**Hand-over after customer visit: folding-arm camera quadcopter for beginners**

The customer makes small parts for phone and audio brands. It has its own toolroom and hand-assembly benches, and buys its electronics ready assembled. It now wants a product under its own name: a quadcopter with folding arms and a camera, for first-time pilots who carry it in a bag. Parts peculiar to it may be tooled. Assembly must work with hand screwdrivers and soldering irons.

- Volume: 100,000 a year. Factory cost: at most 25 US dollars, battery included.
- Folded, with blades fitted, it goes into a case of 160 × 115 × 60 mm inside.
- Under 200 g ready to fly, which leaves room for accessories below the 250 g rule.
- Full lift 0.9 N at each of the four rotors.
- Flying time 0.17 h (ten minutes) of ordinary beginner's flying.
- Supply 3.7 V, since the customer already buys and approves such cells. The battery is changed by hand and charged away from the aircraft through micro-USB B at 5 V, in under 3 hours.
- The arms open and fold by hand, without tools or loose parts. Moving an arm out of its open position takes 1.5 to 5 N at its end. Life: 1,000 folds.
- The pilot can swing the live picture from level to straight down at 90°/s. Children will push the camera with a finger, and this mustn't break its drive.
- It holds its place indoors, where there is no satellite signal.
- A control on the aircraft cuts power to the motors even when the software hangs.
- Beginners land badly: any one support must take twice the aircraft's weight, so 4 N.
- The owner changes a damaged blade with one small hand tool.
- Use indoors and in dry, calm weather.

# The design

**Lift, and what it asks of motor and cell**

Four rotors at 0.9 N give 3.6 N. At the 200 g limit that is only 1.8 times the weight, and a beginner needs reserve to stop a descent. I aim for 154 g, which gives 3.6 / 1.51 = 2.4.

A large, slow rotor saves current. With 67.3 mm from blade pivot to tip and the pivots 5 mm from the shaft, the disc is 144.6 mm across. The ideal power at 0.9 N is 0.9^1.5 / √(2 × 1.2 × 0.0164) = 4.3 W. A 100 mm disc would need 6.2 W, so it loses. The large one won't pack with fixed blades, so each blade swings on a shoulder screw and spinning holds it out. A blade of about 1 g pulls with some 22 N at 7,500 rpm, or 4 MPa on its 2.7 mm shoulder. I choose PA6 for the blades because they will hit walls.

Small brushed motors are cheap but fast and weak. They would need a gear at every rotor, and their brushes wear. A 1503 outrunner of 3,000 rpm/V drives directly. It gives 3.2 mN m per ampere, so the 9 mN m at full lift takes 2.8 A plus idle current, about 3.1 A against its 4 A rating. Four motors and the electronics draw 13 A. The 1,600 mAh, 15C cell can give 24 A.

**Arms on two levels**

The arms are 95 mm long in front and 88 mm behind, hinge to motor. That leaves 28 mm between the discs on one side, and about 7 mm in plan between a rear disc and the body's hinge lug. Folded along the flanks, front and rear arms need the same stretch of body. Side by side they would make it too wide, so I stack them: the front arms' undersides are 31 mm above the floor, the rear ones' 12 mm.

The rear arms fold first. Their blades then pass little more than 1 mm below the open front arms, and the front arms swing back over them. A crank of 3.6 mm lets each front arm lie along the body's waist. The price is a fixed folding order, which the user must be taught.

The high front arms carry legs under their pods. At the rear, two feet on the belly are enough.

**A hinge that holds itself open**

A cam with a coil spring on the hinge axis would add height to an arm only 8 mm high. A plastic snap finger would creep under constant load. I put a steel leaf, 20 × 10 × 0.25 mm, beside the arm's root ring. Its formed nose drops into one V for open and one for folded. On the ring's round it presses with about 23 N. That makes 23 × 17.9 / 4 = 103 N mm, or about 1,000 MPa at the nose, which calls for 301 strip harder than full hard, whose yield is only sure to 965 MPa. The model doesn't name the temper yet. I estimate a breakout torque of 0.2 to 0.3 N m, 2 to 3.4 N at the motor. Rotor reaction is only 0.009 N m, so flight can't fold an arm.

Each arm turns on a hollow post of the chassis, and a spigot of the canopy enters the post's top. The worst load is a landing on one front leg: 4 N × 98 mm = 390 N mm. The post is about 5.6 mm outside and 3.7 mm inside near its foot, so it sees 28 MPa, or 33 with 2 N outward at the ground, even without help from the canopy. ABS yields near 40. The 0.2 mm of play over an 8 mm hub lets a motor move about 2 mm up and down, so a rear blade can brush a front arm during folding, and press on the body once folded. Lift holds the motor at one end of that play in flight, but for folding a closer fit and more room over the rear blades have to be worked out.

The three motor wires lie in the arm's channel, pass round the hub and rise out of the ring's top. There they span the same distance open and folded. A screwed cover closes the channel.

**A camera that may be pushed**

A stabilised gimbal would give a steadier picture, but its motors and sensors don't belong in a 25 dollar aircraft. One driven tilt axis does what the note asks. A 6 mm gear motor of 700:1 turns a 34-tooth pinion against a sector of a 36-tooth wheel on the camera housing. For 90°/s the motor runs at about 11,000 rpm.

A finger would strip such a gearbox. The pinion therefore sits on its hub through an O-ring squeezed by 20 %, which should slip at about 0.02 N m, some 3 N at the camera's face. The same slip makes end switches unnecessary: a pin in a curved groove stops the tilt at both ends. Pinion and hub are acetal, for the sliding.

For holding position indoors, a second camera looks down through the belly and the video module works out the drift. A barometer on the flight board gives height.

**Power that pulls out at the tail**

The pack slides along rails into a tunnel under the flight board. A hook on a springy tongue of its floor overlaps the belly's rear wall by 0.8 mm. The tongue and a fixed grip stand out of the tail one above the other, so the pinch of 4 to 5 N that frees the pack also draws it. Chamfered upper edges keep it from going in upside down. The cell has 1.0 mm above it for swelling.

The micro-USB socket and a 0.8 A charger are in the pack. Six blade contacts, three a pole at 7 A each, carry 21 A against the 13 A needed. Two a pole would carry 14 A, and that margin is thin: a contact that takes 54 % of the current is already at its limit, and it would overheat beside the cell. With three, the even share is 33 %. Their warmth at 13 A, and the pull that draws the pack off them, have to be tested.

A push button on the crown toggles an electronic latch that works the main switch. The latch is to work without the controller, so that it cuts the motors even when the software hangs.

**Shells, tools and the bench**

At 100,000 a year, injection moulding pays for every shaped plastic piece. The body is three ABS shells: a chassis that carries everything, a canopy and a belly cover. They draw straight, except for two small slides in the chassis tool for the holes in the camera's fins. Arms and covers are handed, so left and right need their own cavities. Visor and lenses are polycarbonate. The leaves and the tilt motor's strap are stamped from stainless strip and tumbled, and the blade screws are cold headed.

Thirty-five self-tapping screws of two diameters, 1.7 and 1.4 mm, go straight into the plastic. Eight of them hold the canopy, all driven from below.

Tilt motor, camera and leaves go into the chassis first. The motor wires are soldered to the flight board on the bench, without plugs, and board and arms are lowered in together. Then come button, visor and belly with its video module, whose ribbons are plugged in while it lies open. The canopy follows, then the pack, and last the blades. The weak point in service is a burnt motor: it means opening the body and unsoldering three wires.

**Against the note**

- Case: met. Folded with blades it is about 139 × 102 × 53 mm.
- Mass under 200 g: met at the intended 154 g. My tally of pieces still comes to 175 g, which also passes and leaves a lift of about twice the weight.
- Lift of 0.9 N a rotor: not met by estimate, and to be tested. Motor and cell have the current, but I estimate only 0.85 N at 7,600 rpm. The blades need a steeper pitch, for more than 0.9 / 0.85 = 1.06 times the lift at that speed, since it also slows the motor; the angle has to be worked out. The trailing edge must go down for it, not the leading edge up: the folded rear blades reach 29.7 mm above the floor and the body over them begins at 29.8 mm, which leaves 0.1 mm. The steeper blades aren't yet in the model that follows, and they hold up its release.
- 0.17 h: to be tested. I estimate 4.4 A in hover, so ten minutes take 0.75 of 1.6 Ah; brisk flying may average 9.4 A.
- 3.7 V, battery change by hand, micro-USB: met. Charging takes 1.6 / 0.8 = 2 h plus the tapering end; under 3 hours is to be tested.
- Folding without tools or loose parts: met, in a fixed order, but the hinges' play still lets the rear blades touch the front arms and the body.
- Bench assembly with screwdrivers and soldering irons: met, with some glue and tape, and a hexagon key for the blades.
- Arm force of 1.5 to 5 N: 2 to 3.4 N by estimate, to be tested. So are 1,000 folds, with a highly stressed leaf rubbing on ABS.
- Tilt: the 90° range is met; speed and clutch slip are to be tested. The picture isn't stabilised.
- Holding place indoors: to be tested, above all over plain floors.
- Power cut without software: not shown yet. The latch is specified to need no controller, but its circuit must still be drawn, and tried with the controller hung.
- 4 N on one support: not shown. The hinge post sees up to 33 of ABS's 40 MPa before the notch at its sharp foot counts. The foot needs a radius, which isn't in the model yet and has to be worked out; the whole path is to be tested. A crash can exceed it.
- Blade change: one tool does it, a 1.5 mm hexagon key, but the screw's hold is to be tested. Without a lock on its thread the screw can come loose and a blade can fly off, and threadlocker left in the bell would foul the next screw. So every blade, fitted or spare, comes with a new screw that has a dry locking patch on its thread. A blade's drag on the shoulder can turn the screw with about 0.2 × 22 N × 1.35 mm = 6 N mm; that the patch holds against this at full speed has to be tested.
- Dry use: met; vents and motors are open, so rain is excluded.
- 25 dollars: not costed; pieces, tools and bench time must be priced at 100,000 a year before release. The single tilt axis, ABS shells, common screws and lack of satellite positioning serve it.

design.py (build123d, millimetres) builds the pieces and their assembly, and ends with product, the parts list, where each made piece names the folder of its shop programs. Its other words: bodies: what moves as one, the first standing still; joins: how the copies of a body hold; joints: a tree, each at 0 in the pose drawn; after: joints that move first; holds_by: the pair that keeps a setting, or hand, or load; stops: copies that meet at the end of a range; couples: gears, screws, belts and cables; cables: drawn only; order: each copy with the way it comes from, and how far; show: about six seconds of the product at work; comes_out: pulls right out; bends: pressed aside as the other moves; limbs: a latch, tab or flap that bends as part of its piece; yearly: how many are made in a year; spec: the ratings, loads, sizes and flows of such a product; drives: what moves each axis; tools: tool points with their payload; balances: it walks, flies, swims or balances. Part 1 of 3:

FILE: design.py
"""Folding-arm camera quadcopter. The nose points to -x, the right side is +y; handed pieces are drawn for the right side."""
import math
from bisect import bisect
from collections import namedtuple
from functools import cache

from build123d import *


# ---------------------------------------------------------------- mouldings and screws
WALL = 1.2  # body shells
THIN = 1.0  # battery case, pod rims, legs and screw seats
DRAFT = 0.7
SEAM_GAP = 0.1
Tapper = namedtuple("Tapper", "d pilot clear well boss head head_h")
BIG = Tapper(1.7, 1.35, 1.9, 3.6, 3.8, 3.2, 1.4)  # self-tapping screws for the shells
SMALL = Tapper(1.4, 1.1, 1.6, 3.1, 3.2, 2.7, 1.15)  # the same for covers and boards

# ---------------------------------------------------------------- body
# x, crown z, crease y and z, rise of the brow beyond the crease, shoulder y and z, half width
HOOD = [
    (-73, 31.8, 9.5, 31.2, 4.4, 22.4, 30.5, 22.7),
    (-68, 37.0, 11.0, 35.8, 3.4, 23.7, 33.2, 24.0),
    (-62, 41.6, 13.0, 39.8, 2.4, 25.2, 36.6, 25.6),
    (-55, 45.2, 15.5, 43.0, 1.4, 26.6, 39.2, 27.1),
    (-46, 48.1, 19.8, 45.2, 0.3, 28.1, 41.0, 28.6),
    (-36, 50.1, 23.8, 46.0, -0.5, 29.0, 42.0, 29.6),
    (-27, 51.2, 26.2, 46.5, -0.6, 29.3, 43.0, 29.9),
    (-20, 51.7, 23.0, 47.4, -0.6, 26.0, 44.0, 26.8),
    (-12, 52.2, 18.4, 48.5, -0.6, 21.2, 45.4, 22.5),
    (-3, 52.4, 15.0, 49.1, -0.6, 17.6, 46.2, 19.8),
    (8, 52.3, 14.2, 49.2, -0.6, 16.7, 46.4, 19.2),
    (24, 51.6, 14.2, 48.6, -0.6, 16.7, 45.8, 19.4),
    (38, 50.3, 14.2, 47.4, -0.6, 16.7, 44.6, 19.6),
    (48, 48.9, 14.0, 46.0, -0.6, 16.6, 43.2, 19.6),
    (54, 47.8, 14.0, 44.9, -0.6, 16.6, 42.1, 19.6),
    (59, 45.0, 14.0, 42.2, -0.6, 16.8, 39.6, 19.5),
    (64, 39.5, 14.0, 36.8, -0.6, 17.2, 34.4, 19.4),
]
# x, half width of the lower hull, z where the cheek leaves it, z where the cheek turns up, share of the hollow under the cheek
HULL = [
    (-73, 18.6, 23.0, 27.0, 0),
    (-63, 18.6, 23.0, 27.0, 0),
    (-53, 18.6, 26.0, 29.4, 0),
    (-45, 18.6, 26.0, 29.8, 1),
    (-6, 18.6, 26.0, 29.8, 1),
    (8, 18.6, 26.0, 29.4, 0),
    (38, 19.1, 26.0, 29.4, 0),
    (64, 19.0, 26.0, 29.4, 0),
]
KNEE, HULL_TOP = 0.35, 39  # the folded rear blades lie in the hollow, which begins at this share of the cheek's width
NOSE_X, NOSE_R = -70.2, 62
TAIL_X, TAIL_R = 61.8, 55
END_DRAFT = 2
KEEL_Z, KEEL_HALF, BILGE_Z = 10.5, 17.7, 12.0  # underside of the chassis
FRONT_RIM_Z, WAIST_RIM_Z, REAR_RIM_Z = 30.8, 34.0, 11.8
SEAM = [(-11, FRONT_RIM_Z), (-8, WAIST_RIM_Z), (15.5, WAIST_RIM_Z), (32.2, REAR_RIM_Z)]
SEAM_R = 10
SEAM_TABS, SEAM_TAB_T, SEAM_TAB_H = (2.0, 8.0), 1.1, 1.6  # they keep the waist's seam flush
LUG_X, LUG_Y, LUG_R, LUG_TOP, LUG_EDGE = 44.2, 23.9, 11.5, 26.0, 1.4
SCOOP_X, SCOOP_Y, SCOOP_R, LEDGE_Z, SCOOP_DRAFT = 53.0, 12.2, 22, 34.5, 5
LIGHT_CUT = [(48.0, 60), (48.0, 45.0), (63.5, 36.0)]  # edge of the tail light, seen from the side
BUTTON_X, BUTTON_D, BUTTON_TOP = -17.2, 8.7, 52.2
COLLAR_Z, BUTTON_FOOT, BUTTON_PLAY = 48.0, 40.0, 0.5
NOSE_SCREW = (-60.5, 22.5)
# visor: y, upper edge z, lower edge z
VISOR = [(0, 33.0, 30.2), (6, 33.1, 30.1), (11, 33.7, 29.3), (14.5, 34.7, 28.3), (17.5, 34.9, 28.0), (20.5, 34.2, 28.4), (22.5, 32.6, 29.4)]
VISOR_TIP_Y, VISOR_DEPTH = 23.1, 1.4
EYE_Y, EYE_Z, LENS_D, LENS_FRONT, LENS_LENGTH = 17.3, 31.4, 4.8, -68.0, 6.0
LAMP_PITCH, LAMP_LEG = 2.5, 2.4

# ---------------------------------------------------------------- battery bay and boards
BAY_FRONT, BAY_HALF, BAY_TOP, TUNNEL_END = -35.4, 16.55, 22.9, 57.0
DECK_Z = BAY_TOP + WALL
GUIDE_X, GUIDE_L, GUIDE_PLAY = -27.0, 5.0, 0.1  # the bay narrows, and centres the pack before its socket meets the blades
KEY, KEY_FROM, KEY_GAP = 2.2, 31.0, 0.3  # the pack's upper edges are chamfered, and the bay's mouth is filled to suit: upside down it doesn't enter
DECK_HOLES, DECK_HOLE = [(x, y) for x in (-16, -6, 4, 14, 24, 34) for y in (-6.5, 6.5)], (8, 10, 2)  # length, width, corner
FLOOR_WINDOW = (-50.5, -42.5, 5.0)  # x from, x to, half width: the video lead passes here
BOARD_Z, BOARD_T = 28.0, 1.0
BOARD_TOP = BOARD_Z + BOARD_T
BOARD_EDGE = [(-44, 13.4), (-25.8, 13.4), (-23.4, 15.8), (46.5, 15.8), (48.5, 5), (55, 5)]
BOARD_CORNER = 1.0
BOARD_SCREWS = [(-23.4, -12.3), (-23.4, 12.3), (41.0, 0.0)]
PHASE_PITCH, PHASE_HOLE = 4.0, 0.9
FRONT_PADS, REAR_PADS = (-15.0, 9.3), (40.5, 9.3)  # the middle one of three
HEADER_X, HEADER_HALF, BLADE_PITCH, HEADER_HOLE = -37.0, 8.3, 2.5, 1.3
CONTACT_YS = [(k - 2.5) * BLADE_PITCH for k in range(6)]  # three a pole
CONTACT_Z, CONTACT_H, CONTACT_T, CONTACT_L, CONTACT_LEAD = 16.5, 3.0, 0.6, 4.4, 0.4
HEADER_EAR, HEADER_BACK = 2.0, HEADER_X - 1.6  # its ears bear on the bay's front wall when the pack is pulled, its back on two ribs when it is pushed
SOCKET_X = -41.4
SOCKETS = {"left light": (-9.9, 2), "tilt": (-3.9, 2), "video": (3.0, 4), "right light": (9.9, 2)}  # y, ways; JST SH, pitch 1.0
SOCKET_H, PLUG_H = 4.3, 1.8
SWITCH_H, PLUNGER_D, PLUNGER_TOP, BUTTON_TRAVEL = 3.6, 3.5, 13.0, 0.25  # tact switch 6 x 6 x 13
BAROMETER = (17.0, 8.0)
ANTENNA_PAD, ANTENNA_D, ANTENNA_LEGS = (19.5, -12.5), 0.9, (17.5, 13.0)  # a quarter wave: upright over the board's planes, then under the crown
TAIL_LED = (52.5, 0.0)

# ---------------------------------------------------------------- belly
BELLY_Z, BELLY_FRONT, BELLY_REAR, BELLY_TAPER = 4.0, -52.6, 58.5, 3.2
BELLY_SCREW, FOOT = (-45.5, 10.5), (52.1, 27.4)
FOOT_D = 5.7
DOWEL_D, DOWEL_H = 3.7, 0.7  # at each of its screws a spigot of the chassis locates it
BELLY_SEAT = KEEL_Z - DOWEL_H - WALL
RAIL_Y, RIB_PITCH = 11.7, 3.0
DOWN_CAMERA_X, DOWN_CAMERA_W = -31.0, 6.5
VIDEO_X, VIDEO_L, VIDEO_W, VIDEO_Z, VIDEO_T = 6.0, 42.0, 20.0, 8.3, 0.8
VIDEO_SCREWS = [(VIDEO_X - 13, 7), (VIDEO_X + 18, -7)]
AERIAL_AT, AERIAL_LEGS = (46.0, -10.3, 5.8), (8.0, 22.0)  # the video antenna lies across the tail, behind the cell

# ---------------------------------------------------------------- battery
PACK_FRONT, PACK_REAR, PACK_HALF, PACK_Z, PACK_H = BAY_FRONT + 0.05, 61.0, 16.25, KEEL_Z + 0.1, 12.0
PACK_SPLIT, PACK_TOP = PACK_Z + PACK_H / 2, PACK_Z + PACK_H
CELL_X, CELL_L, CELL_W, CELL_T = -20.0, 62.0, 30.0, 9.0  # pouch cell 903060 with its protection circuit; 1.0 stays free above it for swelling
PAD_L, PAD_W, PAD_T, PAD_CORNER = 24.0, 8.0, 1.5, 1.0
CHARGER_X, CHARGER_L, CHARGER_W, CHARGER_Z, CHARGER_T, CHARGER_CORNER = -28.1, 12.0, 29.6, 12.9, 0.8, 1.5
CHARGER_SCREWS = [(CHARGER_X - 3.8, -12.7), (CHARGER_X + 3.6, 7.4)]  # they close the case, and clamp the board in it
TAIL_SCREWS = [(55.0, -12.7), (55.0, 12.7)]
USB_X, USB_W = CHARGER_X - 0.6, 8.2  # opening for a micro-USB B socket
CHARGE_LAMP, LAMP_WINDOW = (CHARGER_X + 3.7, -13.7), 3.0
CELL_PADS = [(CHARGER_X + 3.8, -1.8), (CHARGER_X + 3.8, 1.8), (CHARGER_X + 1.6, -5.4)]  # plus, minus, thermistor
# grip and latch tongue stand out of the tail one above the other: a pinch of 4 N frees the hook, and their ribs take the pull
GRIP_X, GRIP_T, GRIP_R, GRIP_RIBS, GRIP_RIB_H, GRIP_LIP_H = 68.0, 1.8, 3.5, (63.2, 65.2), 0.5, (0.9, 2.4)  # lips: above, below
TONGUE_ROOT, TONGUE_W, TONGUE_T, HOOK_H, LATCH_LIFT, LATCH_PLAY, LATCH_STOP_X = 44.2, 16.0, 1.4, 0.9, 7.0, 0.35, 66.0
ROOF_PAD, ROOF_PLAY = (49.0, 56.0, 6.0), 0.1  # x from, x to, y: the pack can't rise off its hook

# ---------------------------------------------------------------- arms
# hinge, motor, underside, crank, angle of folding, leg; stowed: directions of the first blade screw and of both blades when it is folded
Arm = namedtuple("Arm", "hinge motor z crank fold leg stowed")
FRONT = Arm((-37.5, 22), (-84, 105), 31.0, (27, 3.6), -114, True, (85, 172, 174))
REAR = Arm((43, 27.5), (89, 103), 12.0, (40, 0), 117, False, (-50, 3, 3))
ARM_HALF, ARM_H, ARM_SIDE_H, ARM_CHAMFER, ARM_EDGE = 5.5, 8.0, 5.0, 2.3, 1.5
CRANK_R, NECK_R = 40, 5
ARM_WALL, ROOT_WALL, ROOT_L, RING_TOP, STOP_AT = 1.2, 1.9, 30.0, 1.5, 12.0
POD_R, POD_H, CAP_DEPTH = 10.6, 8.6, 3.2
POD_FLOOR, POD_FLOOR_T, CAP_T, POD_SCREW = 3.9, 1.3, 1.5, (-60, 6.3)
LEG_AT, LEG_TIP_AT, LEG_D, LEG_TIP_D = (2.4, 3.2), (2.6, 3.8), 8.4, 2.8
RING_R, RING_ROOM, HUB_D = 6.9, 5.1, 7.6
POST_D, HINGE_PLAY, END_PLAY = 5.4, 0.2, 0.1  # a hollow post of the chassis carries the whole hub
POST_SEAT, POST_FLOOR, SPIGOT_D, SPIGOT_PLAY = 3.5, 5.0, 3.4, 0.1  # in it: the screw's seat, and above that a spigot that locates the canopy
FRONT_STOP, REAR_STOP, STOP_WEB = (-46.0, 27.6), (52.4, 33.0), 2.7
COVER_SCREW_FROM_ROOT, COVER_SCREW_FROM_POD, CUP_H, COVER_T = 20.0, 24.0, 2.3, 1.15
# Detent: a leaf of 17 N/mm with a nose in a V of the ring. With the hinge's play taken up it presses with 5 N, and on the ring's round with 23 N at 1000 MPa.
# An open arm breaks out at 0.3 N m, which is 3 N at the pod, drags with 0.07 N m, and snaps home from 8 degrees.
LEAF_L, LEAF_W, LEAF_END_W, LEAF_END_L, LEAF_T, LEAF_CORNER = 20.0, 10.0, 3.2, 1.4, 0.25, 0.4  # tapered, so that it is evenly stressed
LEAF_NOSE, LEAF_FLANK, LEAF_BEND = 1.65, 50, 1.0  # height, slope and inner radius of its nose
LEAF_SPAN, LEAF_PRELOAD, LEAF_Z, LEAF_SHIFT, LEAF_PLAY, LEAF_SLOT, LEAF_SEAT = 17.9, 0.55, 0.5, 1.2, 0.1, 0.55, 3.3
TIE_BEHIND, TIE_DROP, TIE_FLAT = 0.9, 0.5, 8.0  # wall between the front forks: behind the seats, under the slots' floor, and its low stretch under the ring
NOTCHES = ((1.05, 48, 1.2), (0.7, 40, 0.35))  # open and folded: how deep the nose lies, the flanks' slope, and the flank to spare beyond it
RING_LAND, LAND_HALF, LAND_ANGLE = 0.12, 3.0, 10  # a flat on the ring's round, which leads to the edge of the open V
RING_LEAD, RING_LEAD_H = 1.0, 1.2  # the lead-in that bends the leaf as the arm goes on

# ---------------------------------------------------------------- motors and blades
BELL_R, BELL_TOP, BELL_H, BELL_WALL = 8.9, 10.1, 7.2, 0.6
MOTOR_PCD, SHAFT_D, TEETH, POLES = 11.0, 2.0, 12, 14
CORE_Z, CORE_H, CORE_R, TUBE_R = 3.2, 3.0, 7.3, 3.1
BEARING_D, BEARING_H, BEARING_ZS = 5.0, 2.3, (1.0, 4.5)  # 682ZZ
PIVOT_R = 5.0
ROOT_D, ROOT_H, ROOT_PLAY = 5.5, 2.1, 0.3
SHOULDER_D, SCREW_NECK, SCREW_HEAD_D, SCREW_HEAD_H, SOCKET_AF, SOCKET_DEPTH = 2.7, ROOT_H + ROOT_PLAY, 4.3, 0.9, 1.5, 1.2
THREAD_D, THREAD_PITCH, THREAD_L, RUN_OUT = 2.0, 0.4, 2.7, 0.45  # M2, with a dry locking patch; each blade comes with a new screw
# distance from the pivot, leading edge y and z, trailing edge y and z, thickness
BLADE = [
    (0, 2.2, 1.1, -2.2, 1.1, 1.6),
    (2.5, 3.3, 1.5, -2.9, 0.9, 1.6),
    (7, 6.0, 3.0, -5.0, 0.5, 1.4),
    (11, 7.3, 3.4, -6.8, 0.3, 1.3),
    (15, 7.8, 3.4, -8.2, -0.8, 1.2),
    (21, 8.0, 3.4, -9.5, -1.9, 1.2),
    (28, 8.0, 3.2, -10.1, -2.2, 1.1),
    (36, 7.7, 2.6, -10.0, -2.0, 1.1),
    (44, 7.1, 2.0, -9.2, -1.6, 1.0),
    (52, 6.3, 1.6, -7.8, -1.1, 0.9),
    (58, 5.4, 1.2, -6.3, -0.7, 0.9),
    (63, 4.3, 1.0, -4.5, -0.3, 0.8),
    (68, 3.3, 0.8, -2.5, 0.0, 0.8),
]
SWING = (-129.3, 131.0)  # back and ahead, until a blade meets the other one or its screw
BLADE_L, BLADE_EDGE, BLADE_CAMBER, TIP_R = 67.3, 0.5, 0.04, 1.8
# name, arm, side, turning sense seen from above, direction of the first blade screw, swing of both blades
Rotor = namedtuple("Rotor", "name arm side sense angle swings")
ROTORS = [
    Rotor("front right", FRONT, 1, 1, 21, (-46, -60)),
    Rotor("front left", FRONT, -1, -1, 17, (5, 37)),
    Rotor("rear right", REAR, 1, -1, 105, (44, 122)),
    Rotor("rear left", REAR, -1, 1, 60, (-64, 28)),
]

# ---------------------------------------------------------------- camera
TILT_X, TILT_Z, TILT_RANGE = -63.0, 16.0, 90
CAMERA_R, CAMERA_FRONT, CAMERA_HALF, CAMERA_CORNER = 6.5, -7.3, 11.2, 1.8
CAMERA_WALL = 1.15
FACE_W, FACE_H, FACE_R, LENS_Y = 19.0, 9.4, 3.0, 4.3
NICHE_R = 10.0  # room for the camera under the nose
FIN_Y, FIN_T, FIN_R, FIN_DRAFT = 11.5, 1.7, 4.7, 0.55
SIDE_POD_R, SIDE_POD_W, SIDE_CAP_R, SIDE_CAP_W = 5.5, 3.8, 4.2, 2.4
TRUNNION_D, STOP_PIN_D, STOP_R, PIN_DEPTH = 2.8, 1.9, 3.7, 1.4
FORK_R, FORK_W, FORK_T = 8.4, 4.4, 1.15  # a screw through its fork holds each side pod
SIDE_POD_Y = FIN_Y + FIN_T + (FORK_R + FIN_R) * math.tan(math.radians(FIN_DRAFT))
MODULE, SECTOR_TEETH, PINION_TEETH, GEAR_W, PINION_HUB, MESH_ANGLE = 0.5, 36, 34, 2.5, 1.2, 61
GEAR_CENTRES = MODULE * (SECTOR_TEETH + PINION_TEETH) / 2
PINION_X = TILT_X + GEAR_CENTRES * math.cos(math.radians(MESH_ANGLE))
PINION_Z = TILT_Z + GEAR_CENTRES * math.sin(math.radians(MESH_ANGLE))
GEARMOTOR_R, GEARMOTOR_Y, GEARMOTOR_L, GEARMOTOR_FLAT, D_SHAFT, D_FLAT = 3.0, -0.3, 21.0, 2.7, 2.0, 0.5
CLUTCH_BORE, CLUTCH_SEAT, CLUTCH_FLANGE, CLUTCH_PLAY = 5.7, 4.1, 1.1, 0.15  # a greased O-ring, squeezed 20 %, drives the pinion and slips at about 0.02 N m
O_RING_D, O_RING_CORD = 4.0, 1.0
SADDLE_YS, STRAP_PITCH = (-6.0, -14.5), 12.0
STRAP_L, STRAP_W, STRAP_T, STRAP_CORNER, STRAP_PRELOAD = 16.0, 4.0, 0.3, 1.0, 0.2
STRAP_Z = PINION_Z + GEARMOTOR_FLAT - STRAP_PRELOAD
GEAR_SLOT = (-64.5, -51.0, -0.8, 3.3, 15.0)  # x from and to, y from and to, floor
CAMERA_PINS = [(2.5, 3.6), (3.9, -1.4)]
SENSOR_W, SENSOR_RIB, SENSOR_PLAY = 8.0, (-3.2, -0.4), 0.03  # two ribs keep the module's square body level
RIBBON_W, RIBBON_T, RIBBON_Y, RIBBON_SLOT, RIBBON_ANGLE = 6.0, 0.2, -4.4, 1.0, -75  # it leaves underneath, far from the gears, and spans as much at both ends of the tilt
TAB_Y, TAB_W, TAB_H, TAB_T, TAB_CORNER = 8.2, 8.3, 4.5, 0.2, 0.8

# ---------------------------------------------------------------- wires
PHASE_WIRE, THIN_WIRE, CELL_WIRE, CORE_PITCH = 0.8, 0.5, 1.3, 0.55
WIRE_ZS, WIRE_ASIDE, WIRE_WRAP, WIRE_BEND = (2.9, 3.75, 4.6), 2.3, 4.45, 2.7  # in an arm: one above another, past the bosses, round the hub
WIRE_EXITS, WIRE_FAN = (167, 153, 139), 2.5  # where they rise out of the ring: each spans as much to the body folded as open, and less between
RIBBON_SOCKETS = {"nose": (-5.0, 9.4), "down": (3.2, 5.8)}  # y and width on the video module; FPC, pitch 0.3, 25 and 13 ways
RIBBON_SOCKET_H, VIDEO_LEAD_Y, COAX = 1.0, 7.0, 0.8

BOTH = (1, -1)
LOW = (Align.CENTER, Align.CENTER, Align.MIN)


# ================================================================ helpers
def tan(degrees):
    return math.tan(math.radians(degrees))


def way(degrees, length=1.0):
    return Vector(length * math.cos(math.radians(degrees)), length * math.sin(math.radians(degrees)))


def blend(rows, x):
    """The row at x, on smooth curves through the given rows that never overshoot them."""
    k = min(max(bisect([r[0] for r in rows], x) - 1, 0), len(rows) - 2)
    a, b = rows[k], rows[k + 1]
    step = b[0] - a[0]
    t = (x - a[0]) / step

    def slope(i, c):
        rates = [(q[c] - p[c]) / (q[0] - p[0]) for p, q in zip(rows[max(i - 1, 0):], rows[max(i - 1, 0) + 1:i + 2])]
        return 2 * rates[0] * rates[-1] / (rates[0] + rates[-1]) if rates[0] * rates[-1] > 0 else 0

    return [(1 + 2 * t) * (1 - t) ** 2 * a[c] + t * (1 - t) ** 2 * step * slope(k, c) + t * t * (3 - 2 * t) * b[c] + t * t * (t - 1) * step * slope(k + 1, c) for c in range(1, len(a))]


def stations(rows, count, trim=0.0):
    first, last = rows[0][0] + trim, rows[-1][0] - trim
    return [first + (last - first) * k / (count - 1) for k in range(count)]


def inset(half_section, x, wall):
    """The points of a half section (y, z, clockwise seen from the tail), moved square to the skin by one wall."""
    here, before, after = ([Vector(*p) for p in half_section(x + dx)] for dx in (0, -0.5, 0.5))
    normals = [Vector(a.Y - b.Y, b.X - a.X).normalized() for a, b in zip(here, here[1:])]
    moved = []
    for k, p in enumerate(here):
        n, m = normals[max(k - 1, 0)], normals[min(k, len(normals) - 1)]
        mitre = (n + m) / (1 + n.dot(m))
        q = p - mitre * wall * math.hypot(1, mitre.normalized().dot(after[k] - before[k]))
        moved.append((q.X, q.Y))
    return moved


def stack(*wires):
    """A solid with straight sides through level outlines."""
    return Solid.make_loft(list(wires), ruled=True)


def pin(x, y, root, tip, d, draft=DRAFT):
    """An upright boss, or the core pin of a hole: d at its tip, and wider toward its root."""
    plane = Plane((x, y, root), z_dir=(0, 0, tip - root))
    return Solid.make_cone(d / 2 + abs(tip - root) * tan(draft), d / 2, abs(tip - root), plane)


def oblong(x0, x1, y0, y1, z, grow=0.0, r=0.0):
    (x0, x1), (y0, y1) = sorted((x0, x1)), sorted((y0, y1))
    wire = Wire.make_polygon([(x0 - grow, y0 - grow, z), (x1 + grow, y0 - grow, z), (x1 + grow, y1 + grow, z), (x0 - grow, y1 + grow, z)])
    return Face(wire).fillet_2d(r + grow, wire.vertices()).outer_wire() if r else wire


def rib(x0, x1, y0, y1, root, tip, r=0.0, draft=DRAFT):
    """An upright rib, or the core of a pocket: these sizes at its tip, and wider toward its root."""
    return stack(oblong(x0, x1, y0, y1, root, abs(tip - root) * tan(draft), r), oblong(x0, x1, y0, y1, tip, 0, r))


def block(x0, x1, y0, y1, z0, z1):
    return Solid.make_box(abs(x1 - x0), abs(y1 - y0), abs(z1 - z0), Plane((min(x0, x1), min(y0, y1), min(z0, z1))))


def rod(start, direction, d, length):
    return Solid.make_cylinder(d / 2, length, Plane(start, z_dir=direction))


def across(wire, half):
    """A side view, drawn at y = 0, pushed through to both sides."""
    return Solid.extrude(Face(wire).moved(Location((0, -half, 0))), (0, 2 * half, 0))


def pair(*solids):
    return [s for one in solids for s in (one, one.mirror(Plane.XZ))]


def mirrored(piece):
    with BuildPart() as other:
        add(piece)
        mirror(about=Plane.XZ, mode=Mode.REPLACE)
    return other.part


# ================================================================ the body's skin
def hood_half(x):
    """Control points of the canopy's half section: crown, brow and side."""
    crown, crease_y, crease_z, rise, shoulder_y, shoulder_z, half = blend(HOOD, x)
    side = (half - 0.1, shoulder_z - 0.6 * (shoulder_z - 29))
    lift = 0.55 * (crease_z + min(rise, 0.6 * rise) - shoulder_z)
    lean = (side[0] - shoulder_y) / (shoulder_z - side[1])
    return [(0, crown), (crease_y / 2, crown), (crease_y, crease_z), (crease_y + 0.55 * (shoulder_y - crease_y), crease_z + rise),
            (shoulder_y - lean * lift, shoulder_z + lift), (shoulder_y, shoulder_z), side, (half + 0.1, 26), (half + 0.5, 9)]


def hood_width(x, z):
    """Half the canopy's width at a height on its side."""
    a, b, c, d = (Vector(*p) for p in hood_half(x)[5:])
    side = [a * (1 - t) ** 3 + b * 3 * t * (1 - t) ** 2 + c * 3 * t * t * (1 - t) + d * t ** 3 for t in (k / 100 for k in range(101))]
    return min(side, key=lambda p: abs(p.Y - z)).X


@cache
def hood(wall=0.0):
    sections = []
    for x in stations(HOOD, 42, wall / 2):
        half = inset(hood_half, x, wall)
        half[-1] = (half[-1][0], 9 - wall)
        right, left = ([(x, s * y, z) for y, z in half] for s in BOTH)
        crown = Edge.make_bezier(left[2], (x, 0, 2 * half[0][1] - half[2][1]), right[2])
        sections.append(Wire([crown, Edge.make_bezier(*right[2:6]), Edge.make_bezier(*right[5:]), Edge.make_line(right[-1], left[-1]),
                              Edge.make_bezier(*left[:4:-1]), Edge.make_bezier(*left[5:1:-1])]))
    return Solid.make_loft(sections)


@cache
def hull_half(x):
    half, cheek_low, cheek_high, hollow = blend(HULL, x)
    rim = max(hood_width(x, FRONT_RIM_Z), half + 0.2) - 0.05
    knee = (half + KNEE * (rim - half), cheek_low + (KNEE + hollow * (1 - KNEE)) * (cheek_high - cheek_low))
    return [(rim + 0.3, HULL_TOP), (rim, cheek_high), knee, (half, cheek_low), (half - 0.2, BILGE_Z), (KEEL_HALF, KEEL_Z), (0, KEEL_Z)]


@cache
def hull(wall=0.0):
    sections = []
    for x in stations(HULL, 42, wall / 2):
        half = inset(hull_half, x, wall)[:-1]
        half[0], half[-1] = (half[0][0], HULL_TOP + wall), (half[-1][0], KEEL_Z - 0.5 * (wall == 0) + wall)
        sections.append(Wire.make_polygon([(x, y, z) for y, z in half] + [(x, -y, z) for y, z in half[::-1]]))
    return Solid.make_loft(sections)


def plan(z, nose_in, tail_in):
    """The arcs of the nose and the tail, seen from above."""
    def arc(x, r, wall, sign):
        bow = math.sqrt((r - wall) ** 2 - 40 ** 2)
        return [(x - sign * (r - bow), -40 * sign, z), (x - sign * wall, 0, z), (x - sign * (r - bow), 40 * sign, z)]

    nose, tail = arc(NOSE_X, NOSE_R, nose_in, -1), arc(TAIL_X, TAIL_R, tail_in, 1)
    return Wire([Edge.make_three_point_arc(*nose), Edge.make_line(nose[2], tail[0]), Edge.make_three_point_arc(*tail), Edge.make_line(tail[2], nose[0])])


def canopy_ends(wall=0.0):
    return stack(*(plan(z, *[wall + (z - FRONT_RIM_Z) * tan(END_DRAFT)] * 2) for z in (5, 56)))


def chassis_ends(wall=0.0):
    rim_in = (REAR_RIM_Z - FRONT_RIM_Z) * tan(END_DRAFT)
    return stack(*(plan(z, wall + (FRONT_RIM_Z - z) * tan(END_DRAFT), wall + rim_in + (REAR_RIM_Z - z) * tan(END_DRAFT)) for z in (KEEL_Z + wall / 2, HULL_TOP + 3)))


def under_seam(lift=0.0):
    """All that lies below the seam between canopy and chassis."""
    line = [(x, 0, z + lift) for x, z in [(-150, FRONT_RIM_Z), *SEAM, (150, REAR_RIM_Z)]]
    side = Face(Wire.make_polygon([*line, (150, 0, -60), (-150, 0, -60)]))
    knee = [v for v in side.vertices() if abs(v.X - SEAM[2][0]) < 1e-6]
    return across(side.fillet_2d(SEAM_R, knee).outer_wire(), 120)


def lug_plan(z, r, inner_y=14):
    x0, x1 = LUG_X - r, LUG_X + r
    return Wire([Edge.make_line((x0, inner_y, z), (x0, LUG_Y, z)), Edge.make_three_point_arc((x0, LUG_Y, z), (LUG_X, LUG_Y + r, z), (x1, LUG_Y, z)),
                 Edge.make_line((x1, LUG_Y, z), (x1, inner_y, z)), Edge.make_line((x1, inner_y, z), (x0, inner_y, z))])


def lug(wall=0.0):
    """The canopy's rounded cap over a rear hinge."""
    top = LUG_TOP - wall
    cap = stack(*(lug_plan(z, LUG_R - wall - (z - REAR_RIM_Z) * tan(1.5), 14 - wall) for z in (10 - wall, top)))
    edges = [e for e in cap.edges().group_by(Axis.Z)[-1] if e.center().Y > 14.5]
    return cap.fillet(max(LUG_EDGE - wall, 0.4), edges)


def scoop(wall=0.0):
    """The hollow in each side of the tail, above its ledge."""
    def level(z):
        r = SCOOP_R + wall + (z - LEDGE_Z) * tan(SCOOP_DRAFT)
        y = SCOOP_Y + SCOOP_R
        corner = [(SCOOP_X - r, y, z), (SCOOP_X - r * math.sqrt(0.5), y - r * math.sqrt(0.5), z), (SCOOP_X, y - r, z)]
        return Wire([Edge.make_three_point_arc(*corner), *Wire.make_polygon([corner[2], (70, y - r, z), (70, y, z), corner[0]], close=False).edges()])

    return stack(level(LEDGE_Z - 1.25 * wall), level(56))


@cache
def canopy_body(wall=0.0):
    """The canopy's outside, or with a wall the room in it."""
    with BuildPart() as body:
        add(hood(wall))
        add(canopy_ends(wall), mode=Mode.INTERSECT)
        add(pair(scoop(wall)), mode=Mode.SUBTRACT)
        add(pair(lug(wall)))
    return body.part


def niche(wall=0.0):
    """The room for the camera under the nose."""
    r = NICHE_R + wall
    top, back = (TILT_X, 0, TILT_Z + r), (TILT_X + r, 0, TILT_Z)
    bow = Edge.make_three_point_arc(top, (TILT_X + r * math.sqrt(0.5), 0, TILT_Z + r * math.sqrt(0.5)), back)
    rest = Wire.make_polygon([back, (back[0] + 16 * tan(DRAFT), 0, 0), (-90, 0, 0), (-90, 0, top[2]), top], close=False)
    return across(Wire([bow, *rest.edges()]), 40)


def visor_outline(grow=0.0, length=12):
    """The dumbbell of the visor, pushed back from in front of the nose."""
    x = NOSE_X + 8.5 - length
    tips = [(x, s * (VISOR_TIP_Y + grow), FRONT_RIM_Z) for s in BOTH]
    rows = [(-y, *z) for y, *z in VISOR[:0:-1]] + VISOR
    upper = Edge.make_spline([tips[1], *((x, y, z + grow) for y, z, _ in rows), tips[0]])
    lower = Edge.make_spline([tips[1], *((x, y, z - grow) for y, _, z in rows), tips[0]])
    return Solid.extrude(Face(Wire([upper, lower])), (length - 2.6, 0, 0))


def tail_light_cut(shift=0.0):
    (x0, z0), (x1, z1), (x2, z2) = LIGHT_CUT
    return across(Wire.make_polygon([(x0 + shift, 0, z0), (x1 + shift, 0, z1 - shift * (z1 - z2) / (x2 - x1)), (x2, 0, z2), (x2 + 20, 0, z2), (x2 + 20, 0, z0)]), 30)


# ================================================================ arms: origin on the hinge at the underside, x toward the motor
def reach(arm):
    return math.dist(arm.hinge, arm.motor)


def heading(arm):
    return math.degrees(math.atan2(arm.motor[1] - arm.hinge[1], arm.motor[0] - arm.hinge[0]))


def wire_side(arm):
    return math.copysign(1, arm.fold)


def on_beam(arm, x, aside=0.0, z=0.0):
    """A point beside the arm's cranked middle line."""
    cx, cy = arm.crank
    return Vector(x, aside + (cy * x / cx if x < cx else cy * (reach(arm) - x) / (reach(arm) - cx)), z)


def cover_screws(arm):
    """Where cover and arm meet: twice in the beam, and once under the motor, which holds the leg."""
    return [on_beam(arm, x, z=CUP_H) for x in (COVER_SCREW_FROM_ROOT, reach(arm) - COVER_SCREW_FROM_POD)] + [Vector(reach(arm), 0, CAP_T + THIN - CAP_DEPTH) + way(*POD_SCREW)]


def beam_plan(arm, z, inward):
    """The arm's outline at one level: root, crank, and the flare into the pod."""
    half, neck, flare = ARM_HALF - inward, POD_R - 0.4 - inward, NECK_R + inward
    root, crank, motor = Vector(0, 0, z), Vector(*arm.crank, z), Vector(reach(arm), 0, z)
    u, v = (crank - root).normalized(), (motor - crank).normalized()
    lead = CRANK_R * tan(u.get_angle(v) / 2)
    edges, ends = [], []
    for side in BOTH:
        n, m = (Vector(-w.Y, w.X) * side for w in (u, v))
        start = root + n * half
        last = motor - v * math.sqrt((neck + flare) ** 2 - (half + flare) ** 2) + m * half
        end = motor + (last + m * flare - motor) * neck / (neck + flare)
        if arm.crank[1]:
            a, b = crank - u * lead + n * half, crank + v * lead + m * half
            edges += [Edge.make_line(start, a), Edge.make_tangent_arc(a, u, b), Edge.make_line(b, last)]
        else:
            edges.append(Edge.make_line(start, last))
        edges.append(Edge.make_tangent_arc(last, v, end))
        ends.append((start, end))
    return Wire([*edges, *(Edge.make_line(p, q) for p, q in zip(*ends))])


def beam_levels(wall=0.0):
    """Height and inset of the beam's section: upright sides and a wide chamfer."""
    return [(-wall, wall), (ARM_SIDE_H - 0.35 * wall, wall + ARM_SIDE_H * tan(1)), (ARM_H - wall, ARM_CHAMFER + 0.5 * wall)]


def beam(arm, wall=0.0):
    return stack(*(beam_plan(arm, z, inward) for z, inward in beam_levels(wall)))


def pod(arm, shrink=0.0):
    return pin(reach(arm), 0, 0, POD_H, 2 * (POD_R - shrink - POD_H * tan(DRAFT)))


def hub():
    return pin(0, 0, ARM_H, 0, HUB_D)


def ring_room():
    return pin(0, 0, -1, ARM_H + 1, 2 * (RING_ROOM - (ARM_H + 1) * tan(DRAFT)))


def nose_seat(arm, depth):
    """The centre of the round of the leaf's nose, from the hinge, when it lies so deep in the ring."""
    x = LEAF_SHIFT + LEAF_PLAY
    return Vector(wire_side(arm) * x, depth - math.sqrt((RING_R + LEAF_BEND + LEAF_T) ** 2 - x ** 2))


def notch(arm, folded):
    """A V of the detent, with a flat floor. The nose bears on one of its flanks only, and so holds the arm against its stop."""
    (depth, slope, spare), r = NOTCHES[folded], LEAF_BEND + LEAF_T
    deeper = way(slope if (wire_side(arm) > 0) != folded else 180 - slope, spare)
    apex = nose_seat(arm, depth) + deeper + Vector(0, r / math.cos(math.radians(slope)))
    floor = r * (1 / way(slope).X - 1) / way(slope).Y
    vee = Face(Wire.make_polygon([apex - way(slope, floor), apex - way(slope, 7), apex + way(-slope, 7), apex + way(-slope, floor)]))
    return vee.rotate(Axis.Z, -heading(arm) - folded * arm.fold)


def root_ring(arm):
    """Each V leans inward, which gives its flanks their draft."""
    with BuildPart() as ring:
        Cone(RING_R, RING_R - ARM_H * tan(DRAFT), ARM_H, align=LOW)
        for folded, (_, slope, _) in enumerate(NOTCHES):
            lean = way(90 - heading(arm) - folded * arm.fold, ARM_H * tan(DRAFT) / way(slope).X)
            add(Solid.extrude(notch(arm, folded), lean + Vector(0, 0, ARM_H)), mode=Mode.SUBTRACT)
        add(rib(-LAND_HALF, LAND_HALF, -RING_R - 1, RING_LAND - RING_R, ARM_H, 0).rotate(Axis.Z, -heading(arm) - wire_side(arm) * LAND_ANGLE), mode=Mode.SUBTRACT)
    return ring.part


def ring_lead_in(arm):
    """The bearing flank of the open position's V, set back toward the ring's underside."""
    aside = way(-heading(arm), wire_side(arm) * RING_LEAD)
    return Solid.extrude(notch(arm, False).translate(-aside), aside + Vector(0, 0, RING_LEAD_H))


def motor_holes(arm):
    return [Vector(reach(arm), 0) + way(a, MOTOR_PCD / 2) for a in (0, 120, 240)]


def arm_shell(arm):
    length, ceiling, floor_low = reach(arm), ARM_H - RING_TOP, POD_FLOOR - POD_FLOOR_T
    with BuildPart() as shell:
        add(beam(arm))
        long_edges = [e for e in shell.edges() if e.bounding_box().size.Z < 0.01 and e.center().Z > 1 and e.bounding_box().size.X > 2.5]
        fillet(long_edges, ARM_EDGE)
        add(pod(arm))
        add(root_ring(arm))
        # wire channel, open below, with thicker walls where the stops bear
        solid = [pod(arm) - block(0, 2 * length, -20, 20, -1, floor_low), rib(-9, ROOT_L, -20, 20, ARM_H, COVER_T + 0.1), block(-9, RING_R, -20, 20, -3, ARM_H)]
        add([beam(arm, ARM_WALL) - solid, beam(arm, ROOT_WALL) & block(0, ROOT_L + 1, -20, 20, -3, ARM_H)], mode=Mode.SUBTRACT)
        # room round the hub, less two webs on the side that the wires leave free, of which the wide one backs the deep notch
        webs = [rib(0, RING_R, -half, half, ARM_H, -2).rotate(Axis.Z, -a * wire_side(arm)) for a, half in ((50, 1.1), (138, 2.7))]
        wire_exit = block(0, 9, -2.2, 2.2, 0, ARM_H + 1).rotate(Axis.Z, (WIRE_EXITS[1] - 4) * wire_side(arm))
        add((ring_room() & (block(-9, 9, -9, 9, -1, ceiling) + wire_exit)) - webs, mode=Mode.SUBTRACT)
        add(hub())
        add(ring_lead_in(arm), mode=Mode.SUBTRACT)
        # bulkhead behind the place where the open arm meets its stop, tied to the hub
        free = -wire_side(arm)
        bulkhead = [rib(2.6, STOP_AT, -0.1 * free, 2.2 * free, ceiling + 0.5, COVER_T + 0.1), rib(STOP_AT - 2.4, STOP_AT, 0, 6 * free, ceiling + 0.5, COVER_T + 0.1)]
        add((Part() + bulkhead) & beam(arm, THIN))
        add([pin(0, 0, -1, ARM_H, POST_D + HINGE_PLAY), pin(0, 0, 0, 0.5, POST_D + HINGE_PLAY, 45)], mode=Mode.SUBTRACT)
        # motor cup, and its floor with screw holes and a window for the wires
        add([pin(length, 0, POD_H + 1, POD_FLOOR, 2 * (POD_R - THIN) - 0.3), pin(length, 0, -1, floor_low, 2 * (POD_R - THIN) - 0.2)], mode=Mode.SUBTRACT)
        with BuildSketch(Plane.XY.offset(floor_low)):
            with Locations(*motor_holes(arm)):
                Circle(0.9)
            with Locations((length - 6.4, 0)):
                RectangleRounded(5.2, 3.8, 0.8)
            with Locations((length, 0)):
                Circle(2.2)
        extrude(amount=POD_FLOOR - floor_low, mode=Mode.SUBTRACT)
        # bosses for the cover
        tops = (ARM_H - THIN, ARM_H - THIN, POD_FLOOR)
        add([pin(p.X, p.Y, top, p.Z, SMALL.boss) for p, top in zip(cover_screws(arm), tops)])
        add([pin(p.X, p.Y, p.Z, top, SMALL.pilot) for p, top in zip(cover_screws(arm), tops)], mode=Mode.SUBTRACT)
    return shell.part


def leg(arm, wall=0.0):
    """The tapered leg under a front pod, or with a wall the bore in it."""
    top, tip = Vector(reach(arm) + LEG_AT[0], LEG_AT[1], -CAP_DEPTH), Vector(reach(arm) + LEG_TIP_AT[0], LEG_TIP_AT[1], -arm.z)
    shares = (-0.02 - 0.05 * wall, 1 - 0.2 * wall)
    return stack(*(Wire.make_circle((LEG_D + (LEG_TIP_D - LEG_D) * t) / 2 - wall, Plane(top + (tip - top) * t)) for t in shares))


def arm_cover(arm):
    length, spigot = reach(arm), POD_R - THIN - 0.2
    with BuildPart() as cover:
        # strip that closes the channel
        extrude(Face(beam_plan(arm, 0, ARM_WALL + 0.15)), COVER_T, dir=(0, 0, 1))
        Box(2 * (RING_R + 0.2), 4 * ARM_HALF, 3 * THIN, mode=Mode.SUBTRACT)
        # cap under the pod
        with BuildSketch(Plane.XZ.shift_origin((length, 0, 0))) as section:
            Polygon((0, -CAP_DEPTH), (POD_R - 0.3, -CAP_DEPTH), (POD_R, 0), (spigot, 0), (spigot, COVER_T), (0, COVER_T), align=None)
            fillet(section.vertices().group_by(Axis.Y)[0].sort_by(Axis.X)[-1], 1.4)
        revolve(axis=Axis((length, 0, 0), (0, 0, 1)))
        if arm.leg:
            add(leg(arm))
            fillet(cover.edges().sort_by(Axis.Z)[0], 0.6)
            add(leg(arm, THIN), mode=Mode.SUBTRACT)
        add(pin(length, 0, COVER_T + 1, CAP_T - CAP_DEPTH, 2 * (spigot - THIN) - 0.1), mode=Mode.SUBTRACT)
        # sunk screw seats
        add([pin(p.X, p.Y, p.Z - 1.8, p.Z, SMALL.well + 1.9) for p in cover_screws(arm)])
        add([pin(p.X, p.Y, p.Z - 3, p.Z - THIN, SMALL.well) for p in cover_screws(arm)], mode=Mode.SUBTRACT)
        with Locations(*cover_screws(arm)):
            Hole(SMALL.clear / 2, 2 * THIN)
    return cover.part


@cache
def make_front_arm_right():
    return arm_shell(FRONT)


@cache
def make_rear_arm_right():
    return arm_shell(REAR)


@cache
def make_front_cover_right():
    return arm_cover(FRONT)


@cache
def make_rear_cover_right():
    return arm_cover(REAR)


def make_front_arm_left():
    return mirrored(make_front_arm_right())


def make_rear_arm_left():
    return mirrored(make_rear_arm_right())


def make_front_cover_left():
    return mirrored(make_front_cover_right())


def make_rear_cover_left():
    return mirrored(make_rear_cover_right())


def leaf_apex():
    """Where the flanks of the leaf's nose would meet: height, and half the width at their foot."""
    height = LEAF_NOSE + (LEAF_BEND + LEAF_T / 2) * (1 / math.cos(math.radians(LEAF_FLANK)) - 1)
    return height, height / tan(LEAF_FLANK)


def leaf_outline(half_length, half_nose):
    """Its corners, across and along: wide over the nose, and narrow at both ends."""
    quarter = [(LEAF_W / 2, half_nose), (LEAF_END_W / 2, half_length - LEAF_END_L), (LEAF_END_W / 2, half_length)]
    half = quarter + [(-x, y) for x, y in quarter[::-1]]
    return half + [(-x, -y) for x, y in half]


def make_detent_leaf():
    """The back of its ends is z = 0."""
    (height, foot), r, middle = leaf_apex(), LEAF_BEND + LEAF_T / 2, LEAF_T / 2
    with BuildPart() as leaf:
        with BuildSketch(Plane.YZ):
            with BuildLine():
                FilletPolyline((-LEAF_L, middle), (-foot, middle), (0, middle + height), (foot, middle), (LEAF_L, middle), radius=r)
                offset(amount=middle)
            make_face()
        extrude(amount=LEAF_W, both=True)
        with BuildSketch() as outline:
            Polygon(*leaf_outline(LEAF_L / 2, foot + r * tan(LEAF_FLANK / 2)), align=None)
            fillet(outline.vertices(), LEAF_CORNER)
        extrude(amount=2 * LEAF_NOSE, both=True, mode=Mode.INTERSECT)
    return leaf.part


def leaf_back(arm):
    """y of the seats behind a hinge's detent leaf."""
    return arm.hinge[1] + nose_seat(arm, NOTCHES[0][0]).Y + LEAF_BEND + LEAF_PRELOAD - LEAF_NOSE


def leaf_middle(arm):
    return arm.hinge[0] + wire_side(arm) * LEAF_SHIFT


def leaf_top(arm):
    """z of the upper edge of the leaf's ends."""
    return arm.z + LEAF_Z + (LEAF_W + LEAF_END_W) / 2


def fork_tie(arm):
    """A wall from fork to fork, which takes the push along the leaf as its nose climbs out of a V. It rises to each fork under the leaf's taper."""
    x, y, low, high = leaf_middle(arm), leaf_back(arm) - TIE_BEHIND, arm.z - 0.3, leaf_top(arm) - LEAF_END_W - TIE_DROP
    dip = Wire.make_polygon([(x + dx / 2, 0, z) for dx, z in ((-LEAF_SPAN, high), (-TIE_FLAT, low), (TIE_FLAT, low), (LEAF_SPAN, high))])
    return rib(x - LEAF_L / 2, x + LEAF_L / 2, y, y + WALL, KEEL_Z, high, draft=0.55) - across(dip, 30)


def leaf_seats(arm):
    """A fork for each end of a leaf. The front ones are closed, and the rear ones by the walls of the canopy's lug."""
    back, top, seats = leaf_back(arm), leaf_top(arm), []
    for s in BOTH:
        near, end = (leaf_middle(arm) + s * d for d in (LEAF_SPAN / 2, LEAF_L / 2 + LEAF_PLAY + 0.01))
        slot = stack(*(oblong(near - s, end + s * (arm is REAR), back, back + LEAF_SLOT, z, lead_in) for z, lead_in in ((top - LEAF_END_W, 0), (top - 0.6, 0.03), (top, 0.3))))
        if arm is FRONT:
            stem = near + s * LEAF_SEAT / 2
            seats += [rib(near, near + s * LEAF_SEAT, back - WALL, back + LEAF_SLOT + THIN, KEEL_Z, top, draft=0.55) - slot, rib(stem - WALL / 2, stem + WALL / 2, back, back + 5, KEEL_Z, arm.z - 0.3)]
        else:
            seats.append(rib(near, near + s * THIN, BAY_HALF + 0.6, back + LEAF_SLOT + WALL + 0.1, KEEL_Z + WALL / 2, top, draft=0.55) - slot)
    return pair(*seats)


def web(start, end, thick, root, tip):
    """An upright rib between two points."""
    run = Vector(*end) - Vector(*start)
    return Location(Vector(*start), (0, 0, math.degrees(math.atan2(run.Y, run.X)))) * rib(0, run.length, -thick / 2, thick / 2, root, tip)


def arm_pocket(arm):
    """What an arm sweeps out of the canopy's wall; its two ends are the hinge's stops."""
    sense = wire_side(arm)
    opened = heading(arm) + math.degrees(math.atan2(arm.crank[1], arm.crank[0]))
    folded = opened + arm.fold

    def level(z, inward):
        hinge, half = Vector(*arm.hinge, arm.z + z), ARM_HALF - inward + 0.03
        a, b = hinge + way(opened - 90 * sense, half), hinge + way(folded + 90 * sense, half)
        return Wire.make_polygon([a, a + way(opened, 30), hinge + way((opened + folded) / 2, 45), b + way(folded, 30), b])

    side, top = beam_levels()[1:]
    return stack(level(-2, -2 * tan(1)), level(side[0] + 0.2, side[1]), level(top[0] + 0.2, top[1] - 0.15))


# ================================================================ body shells
def key_corners(x, outward=0.0):
    """What lies aft of x beyond the chamfers of the pack's upper edges, which key it."""
    foot = PACK_TOP - KEY + outward * math.sqrt(2)
    wedge = Wire.make_polygon([(x, PACK_HALF + 2, foot - 2), (x, PACK_HALF + 2, foot + 6), (x, PACK_HALF - 6, foot + 6)])
    return pair(Solid.extrude(Face(wedge), (90 - x, 0, 0)))


def battery_notch():
    return rib(TUNNEL_END - 1, 80, -BAY_HALF, BAY_HALF, 5, BAY_TOP) - key_corners(KEY_FROM, KEY_GAP)


def canopy_notches():
    return [*pair(arm_pocket(FRONT), arm_pocket(REAR)), visor_outline(0.1), battery_notch()]


def button_bore():
    return pin(BUTTON_X, 0, COLLAR_Z - 1, BUTTON_TOP + 1, BUTTON_D + 0.4)


@cache
def canopy_shell():
    with BuildPart() as shell:
        add(canopy_body())
        add(canopy_body(WALL), mode=Mode.SUBTRACT)
    return shell.part

def make_canopy():
    with BuildPart() as canopy:
        add(canopy_shell())
        add(under_seam(SEAM_GAP), mode=Mode.SUBTRACT)
        add(canopy_notches(), mode=Mode.SUBTRACT)
        add(tail_light_cut(), mode=Mode.SUBTRACT)
        # spigots that enter the hinge posts, keepers over the leaves, nose bosses and the button's collar
        bosses, pilots = [pin(BUTTON_X, 0, 54, COLLAR_Z, BUTTON_D + 2.8)], [button_bore()]
        for arm, roof in ((FRONT, 50), (REAR, LUG_TOP - WALL / 2)):
            (x, y), top, joint, back = arm.hinge, arm.z + ARM_H + END_PLAY, arm.z + POST_FLOOR, leaf_back(arm)
            bosses += pair(pin(x, y, roof, joint + 0.3, SPIGOT_D), pin(x, y, joint + 0.3, joint, SPIGOT_D - 0.6, 45))
            bosses += pair(*(rib(x - a, x + a, y - b, y + b, roof, top) for a, b in ((HUB_D / 2 - 0.1, WALL / 2), (WALL / 2, HUB_D / 2 - 0.1))))
            bosses += pair(*(rib(*(leaf_middle(arm) + s * (LEAF_SPAN / 2 + d) for d in (0, 1.8)), back - 0.4, back + 0.8, roof, leaf_top(arm) + 0.2) for s in BOTH))
            pilots += pair(pin(x, y, joint, joint + 7.2, BIG.pilot))
        bosses += pair(pin(*NOSE_SCREW, 42, FRONT_RIM_Z, BIG.boss))
        pilots += pair(pin(*NOSE_SCREW, FRONT_RIM_Z, FRONT_RIM_Z + 7, BIG.pilot))
        # webs that lead the load of the open arms' stops to a screw each
        bosses += pair(web(FRONT_STOP, Vector(*NOSE_SCREW) + Vector(-1.5, 0.3), STOP_WEB, 48, FRONT_RIM_Z + SEAM_GAP) - arm_pocket(FRONT))
        bosses += pair((pin(*FOOT, LUG_TOP, REAR_RIM_Z, BIG.boss) + web(REAR_STOP, FOOT, STOP_WEB, LUG_TOP, REAR_RIM_Z + SEAM_GAP)) - arm_pocket(REAR))
        pilots += pair(pin(*FOOT, REAR_RIM_Z, REAR_RIM_Z + 7, BIG.pilot))
        add((Part() + bosses) & canopy_body(WALL / 2))
        add(pilots, mode=Mode.SUBTRACT)
    return canopy.part


def make_tail_light():
    with BuildPart() as light:
        add(canopy_shell())
        add(tail_light_cut(SEAM_GAP), mode=Mode.INTERSECT)
        # two lips that locate it in the canopy
        add((Part() + pair(rib(51, 56, 8.4, 9.5, 50, 39))) & canopy_body(WALL / 2))
    return light.part


@cache
def chassis_room(wall=WALL):
    """The room above the chassis' floor and deck."""
    with BuildPart() as room:
        add(hull(wall))
        add(chassis_ends(wall), mode=Mode.INTERSECT)
        add(niche(wall), mode=Mode.SUBTRACT)
        add(rib(BAY_FRONT - wall, 80, -40, 40, 0, BAY_TOP + wall), mode=Mode.SUBTRACT)
    return room.part


def battery_bay():
    def level(z):
        grow = (BAY_TOP - z) * tan(0.55)
        guide = PACK_HALF + GUIDE_PLAY + (PACK_SPLIT - z) * tan(0.55)
        half = [(BAY_FRONT - grow, guide), (GUIDE_X, guide), (GUIDE_X + GUIDE_L, BAY_HALF + grow), (80, BAY_HALF + grow)]
        return Wire.make_polygon([(x, y, z) for x, y in half] + [(x, -y, z) for x, y in half[::-1]])

    return stack(level(KEEL_Z - 1), level(BAY_TOP)) - key_corners(KEY_FROM, KEY_GAP)


def gear_slot():
    x0, x1, y0, y1, floor = GEAR_SLOT
    return rib(x0, x1, y0, y1, 29, floor)


def header_window():
    return rib(BAY_FRONT - 2.5, BAY_FRONT + 5.5, -HEADER_HALF - 0.2, HEADER_HALF + 0.2, DECK_Z + 1, 13.4)


def screw_wells():
    """x, y and seat of each screw that goes up into the canopy."""
    return [(*arm.hinge, arm.z + POST_SEAT) for arm in (FRONT, REAR)] + [(*NOSE_SCREW, FRONT_RIM_Z - 1.2)]


def fin_holes(length=6):
    """The holes in the right fin for a camera pod's two pins and its screw."""
    holes = ((0, TRUNNION_D + 0.1, 0.5), (STOP_R, STOP_PIN_D + 0.15, 0.5), (FORK_R, SMALL.pilot, 3.2))
    return [rod((TILT_X, FIN_Y - behind, TILT_Z + dz), (0, 1, 0), d, length + behind) for dz, d, behind in holes]


def seam_tab(x):
    """A rib on the inside of the waist, which goes on above the rim with a lead-in."""
    face, top = hood_width(x, WAIST_RIM_Z + SEAM_GAP) - WALL - 0.15, WAIST_RIM_Z + SEAM_TAB_H
    sides = (x - SEAM_TAB_T / 2, x + SEAM_TAB_T / 2, face - SEAM_TAB_T)
    levels = [(WAIST_RIM_Z - 1, 0), (top - 0.6, 0.05), (top, 0.3)]
    return [rib(*sides, face + 0.9, DECK_Z - 0.5, WAIST_RIM_Z, draft=0.55), stack(*(oblong(*sides, face - lead_in, z) for z, lead_in in levels))]


def make_chassis():
    with BuildPart() as chassis:
        add(hull())
        add(chassis_ends(), mode=Mode.INTERSECT)
        add(under_seam(), mode=Mode.INTERSECT)
        add(niche(), mode=Mode.SUBTRACT)
        add(chassis_room(), mode=Mode.SUBTRACT)
        add(visor_outline(0.1), mode=Mode.SUBTRACT)
        # shelves under the rear lugs
        add(pair(stack(lug_plan(KEEL_Z, LUG_R - 0.5), lug_plan(REAR_RIM_Z - 0.8, LUG_R - 0.05), lug_plan(REAR_RIM_Z, LUG_R))))
        # battery tunnel; the rear motor wires rise outside it, over its chamfered edges
        add(rib(BAY_FRONT + 40, TUNNEL_END, -BAY_HALF - 1.1, BAY_HALF + 1.1, REAR_RIM_Z - 0.5, DECK_Z, draft=0.55))
        add([battery_bay(), *key_corners(KEY_FROM + 1.5, KEY_GAP + 1.1), header_window(), gear_slot()], mode=Mode.SUBTRACT)
        with BuildSketch(Plane.XY.offset(BAY_TOP)):
            with Locations(*DECK_HOLES):
                RectangleRounded(*DECK_HOLE)
        extrude(amount=WALL, mode=Mode.SUBTRACT)
        x0, x1, half = FLOOR_WINDOW
        add(rib(x0, x1, -half, half, KEEL_Z + 2, KEEL_Z - 1, r=1.5), mode=Mode.SUBTRACT)
        # fins that carry the camera
        flare = NICHE_R + 0.5
        top = [(TILT_X + s * (FIN_R + flare * tan(1)), 0, TILT_Z + flare) for s in BOTH]
        side = [(TILT_X + s * FIN_R, 0, TILT_Z) for s in BOTH]
        fin = Wire([Edge.make_three_point_arc(side[0], (TILT_X, 0, TILT_Z - FIN_R), side[1]), *Wire.make_polygon([side[1], top[1], top[0], side[0]], close=False).edges()])
        brace = block(TILT_X, TILT_X + 2 * NICHE_R, -20, 20, TILT_Z, 30) & niche(WALL / 2)
        add(pair((across(fin, 20) + brace) & rib(-80, -50, FIN_Y, FIN_Y + FIN_T, 30, TILT_Z - FIN_R - 0.02, draft=FIN_DRAFT)))
        add(pair(rib(TILT_X - SMALL.boss / 2, TILT_X + SMALL.boss / 2, FIN_Y - 2.6, FIN_Y + 0.5, TILT_Z + flare, TILT_Z + FORK_R - SMALL.boss / 2)))
        add(pair(*fin_holes()), mode=Mode.SUBTRACT)
        # what stands on the floor of the nose and in the cheeks
        inner = pair(pin(*FRONT.hinge, 22, FRONT.z - END_PLAY, HUB_D + 0.8), pin(*NOSE_SCREW, 22, FRONT_RIM_Z, BIG.well + 1.9), pin(*BELLY_SCREW, KEEL_Z, KEEL_Z + 6.5, BIG.boss))
        inner += [pin(PINION_X + s * STRAP_PITCH / 2, SADDLE_YS[0], KEEL_Z, STRAP_Z, SMALL.boss) for s in BOTH]
        inner += [rib(PINION_X - 4.4, PINION_X + 4.4, y - WALL / 2, y + WALL / 2, KEEL_Z, PINION_Z + 1.5, draft=0.55) for y in SADDLE_YS]
        inner += pair(rib(NOSE_X + 2.95, NOSE_X + 4.5, 5.5, 6.5, 25, FRONT_RIM_Z))  # behind the visor
        inner += pair(rib(HEADER_BACK - 3.6, HEADER_BACK - 0.12, 2.5, 3.6, KEEL_Z, CONTACT_Z + 2))  # behind the battery header
        inner += [rib(PINION_X - 2, PINION_X + 2, GEAR_W + PINION_HUB + 0.4, GEAR_W + PINION_HUB + 1.5, KEEL_Z, PINION_Z + 1.5)]  # keeps the pinion on its shaft
        add((Part() + inner + leaf_seats(FRONT) + pair(fork_tie(FRONT))) & chassis_room(WALL / 2))
        add(leaf_seats(REAR) + pair(pin(*REAR.hinge, KEEL_Z + WALL / 2, REAR.z - END_PLAY, HUB_D + 0.8)))
        add([pin(x, y, DECK_Z - 0.5, BOARD_Z, SMALL.boss + 0.4) for x, y in BOARD_SCREWS])
        # hinge posts, tabs inside the waist's seam, and the belly's spigots
        for arm in (FRONT, REAR):
            top = arm.z + ARM_H
            add(pair(pin(*arm.hinge, arm.z - 0.5, top - 0.3, POST_D), pin(*arm.hinge, top - 0.3, top, POST_D - 0.6, 45)))
            add(pair(pin(*arm.hinge, top, arm.z + POST_FLOOR, SPIGOT_D + SPIGOT_PLAY), pin(*arm.hinge, top, top - 0.25, SPIGOT_D + SPIGOT_PLAY, 45)), mode=Mode.SUBTRACT)
        add([part for x in SEAM_TABS for part in pair(*seam_tab(x))])
        add([p for x, y in belly_wells() for p in (pin(x, y, KEEL_Z + 0.3, KEEL_Z - DOWEL_H + 0.3, DOWEL_D), pin(x, y, KEEL_Z - DOWEL_H + 0.3, KEEL_Z - DOWEL_H, DOWEL_D - 0.6, 45))])
        # seat of the tilt motor, screw wells and pilots
        seat_y = GEARMOTOR_Y - GEARMOTOR_L - 0.2
        add([rod((PINION_X, seat_y, PINION_Z), (0, 1, 0), 2 * GEARMOTOR_R + 0.04, GEARMOTOR_L),
             rib(PINION_X - GEARMOTOR_R - 0.02, PINION_X + GEARMOTOR_R + 0.02, seat_y, seat_y + GEARMOTOR_L, STRAP_Z + 1, PINION_Z)], mode=Mode.SUBTRACT)
        holes = [pin(x, y, BOARD_Z, DECK_Z, SMALL.pilot) for x, y in BOARD_SCREWS]
        holes += [pin(PINION_X + s * STRAP_PITCH / 2, SADDLE_YS[0], STRAP_Z, STRAP_Z - 4.5, SMALL.pilot) for s in BOTH]
        holes += pair(pin(*BELLY_SCREW, KEEL_Z - 1, KEEL_Z + 5.5, BIG.pilot), pin(*FOOT, KEEL_Z - 1, REAR_RIM_Z, BIG.clear))
        for x, y, seat in screw_wells():
            holes += pair(pin(x, y, seat - 9, seat, BIG.well), pin(x, y, seat + 2, seat, BIG.clear))
        add(holes, mode=Mode.SUBTRACT)
    return chassis.part
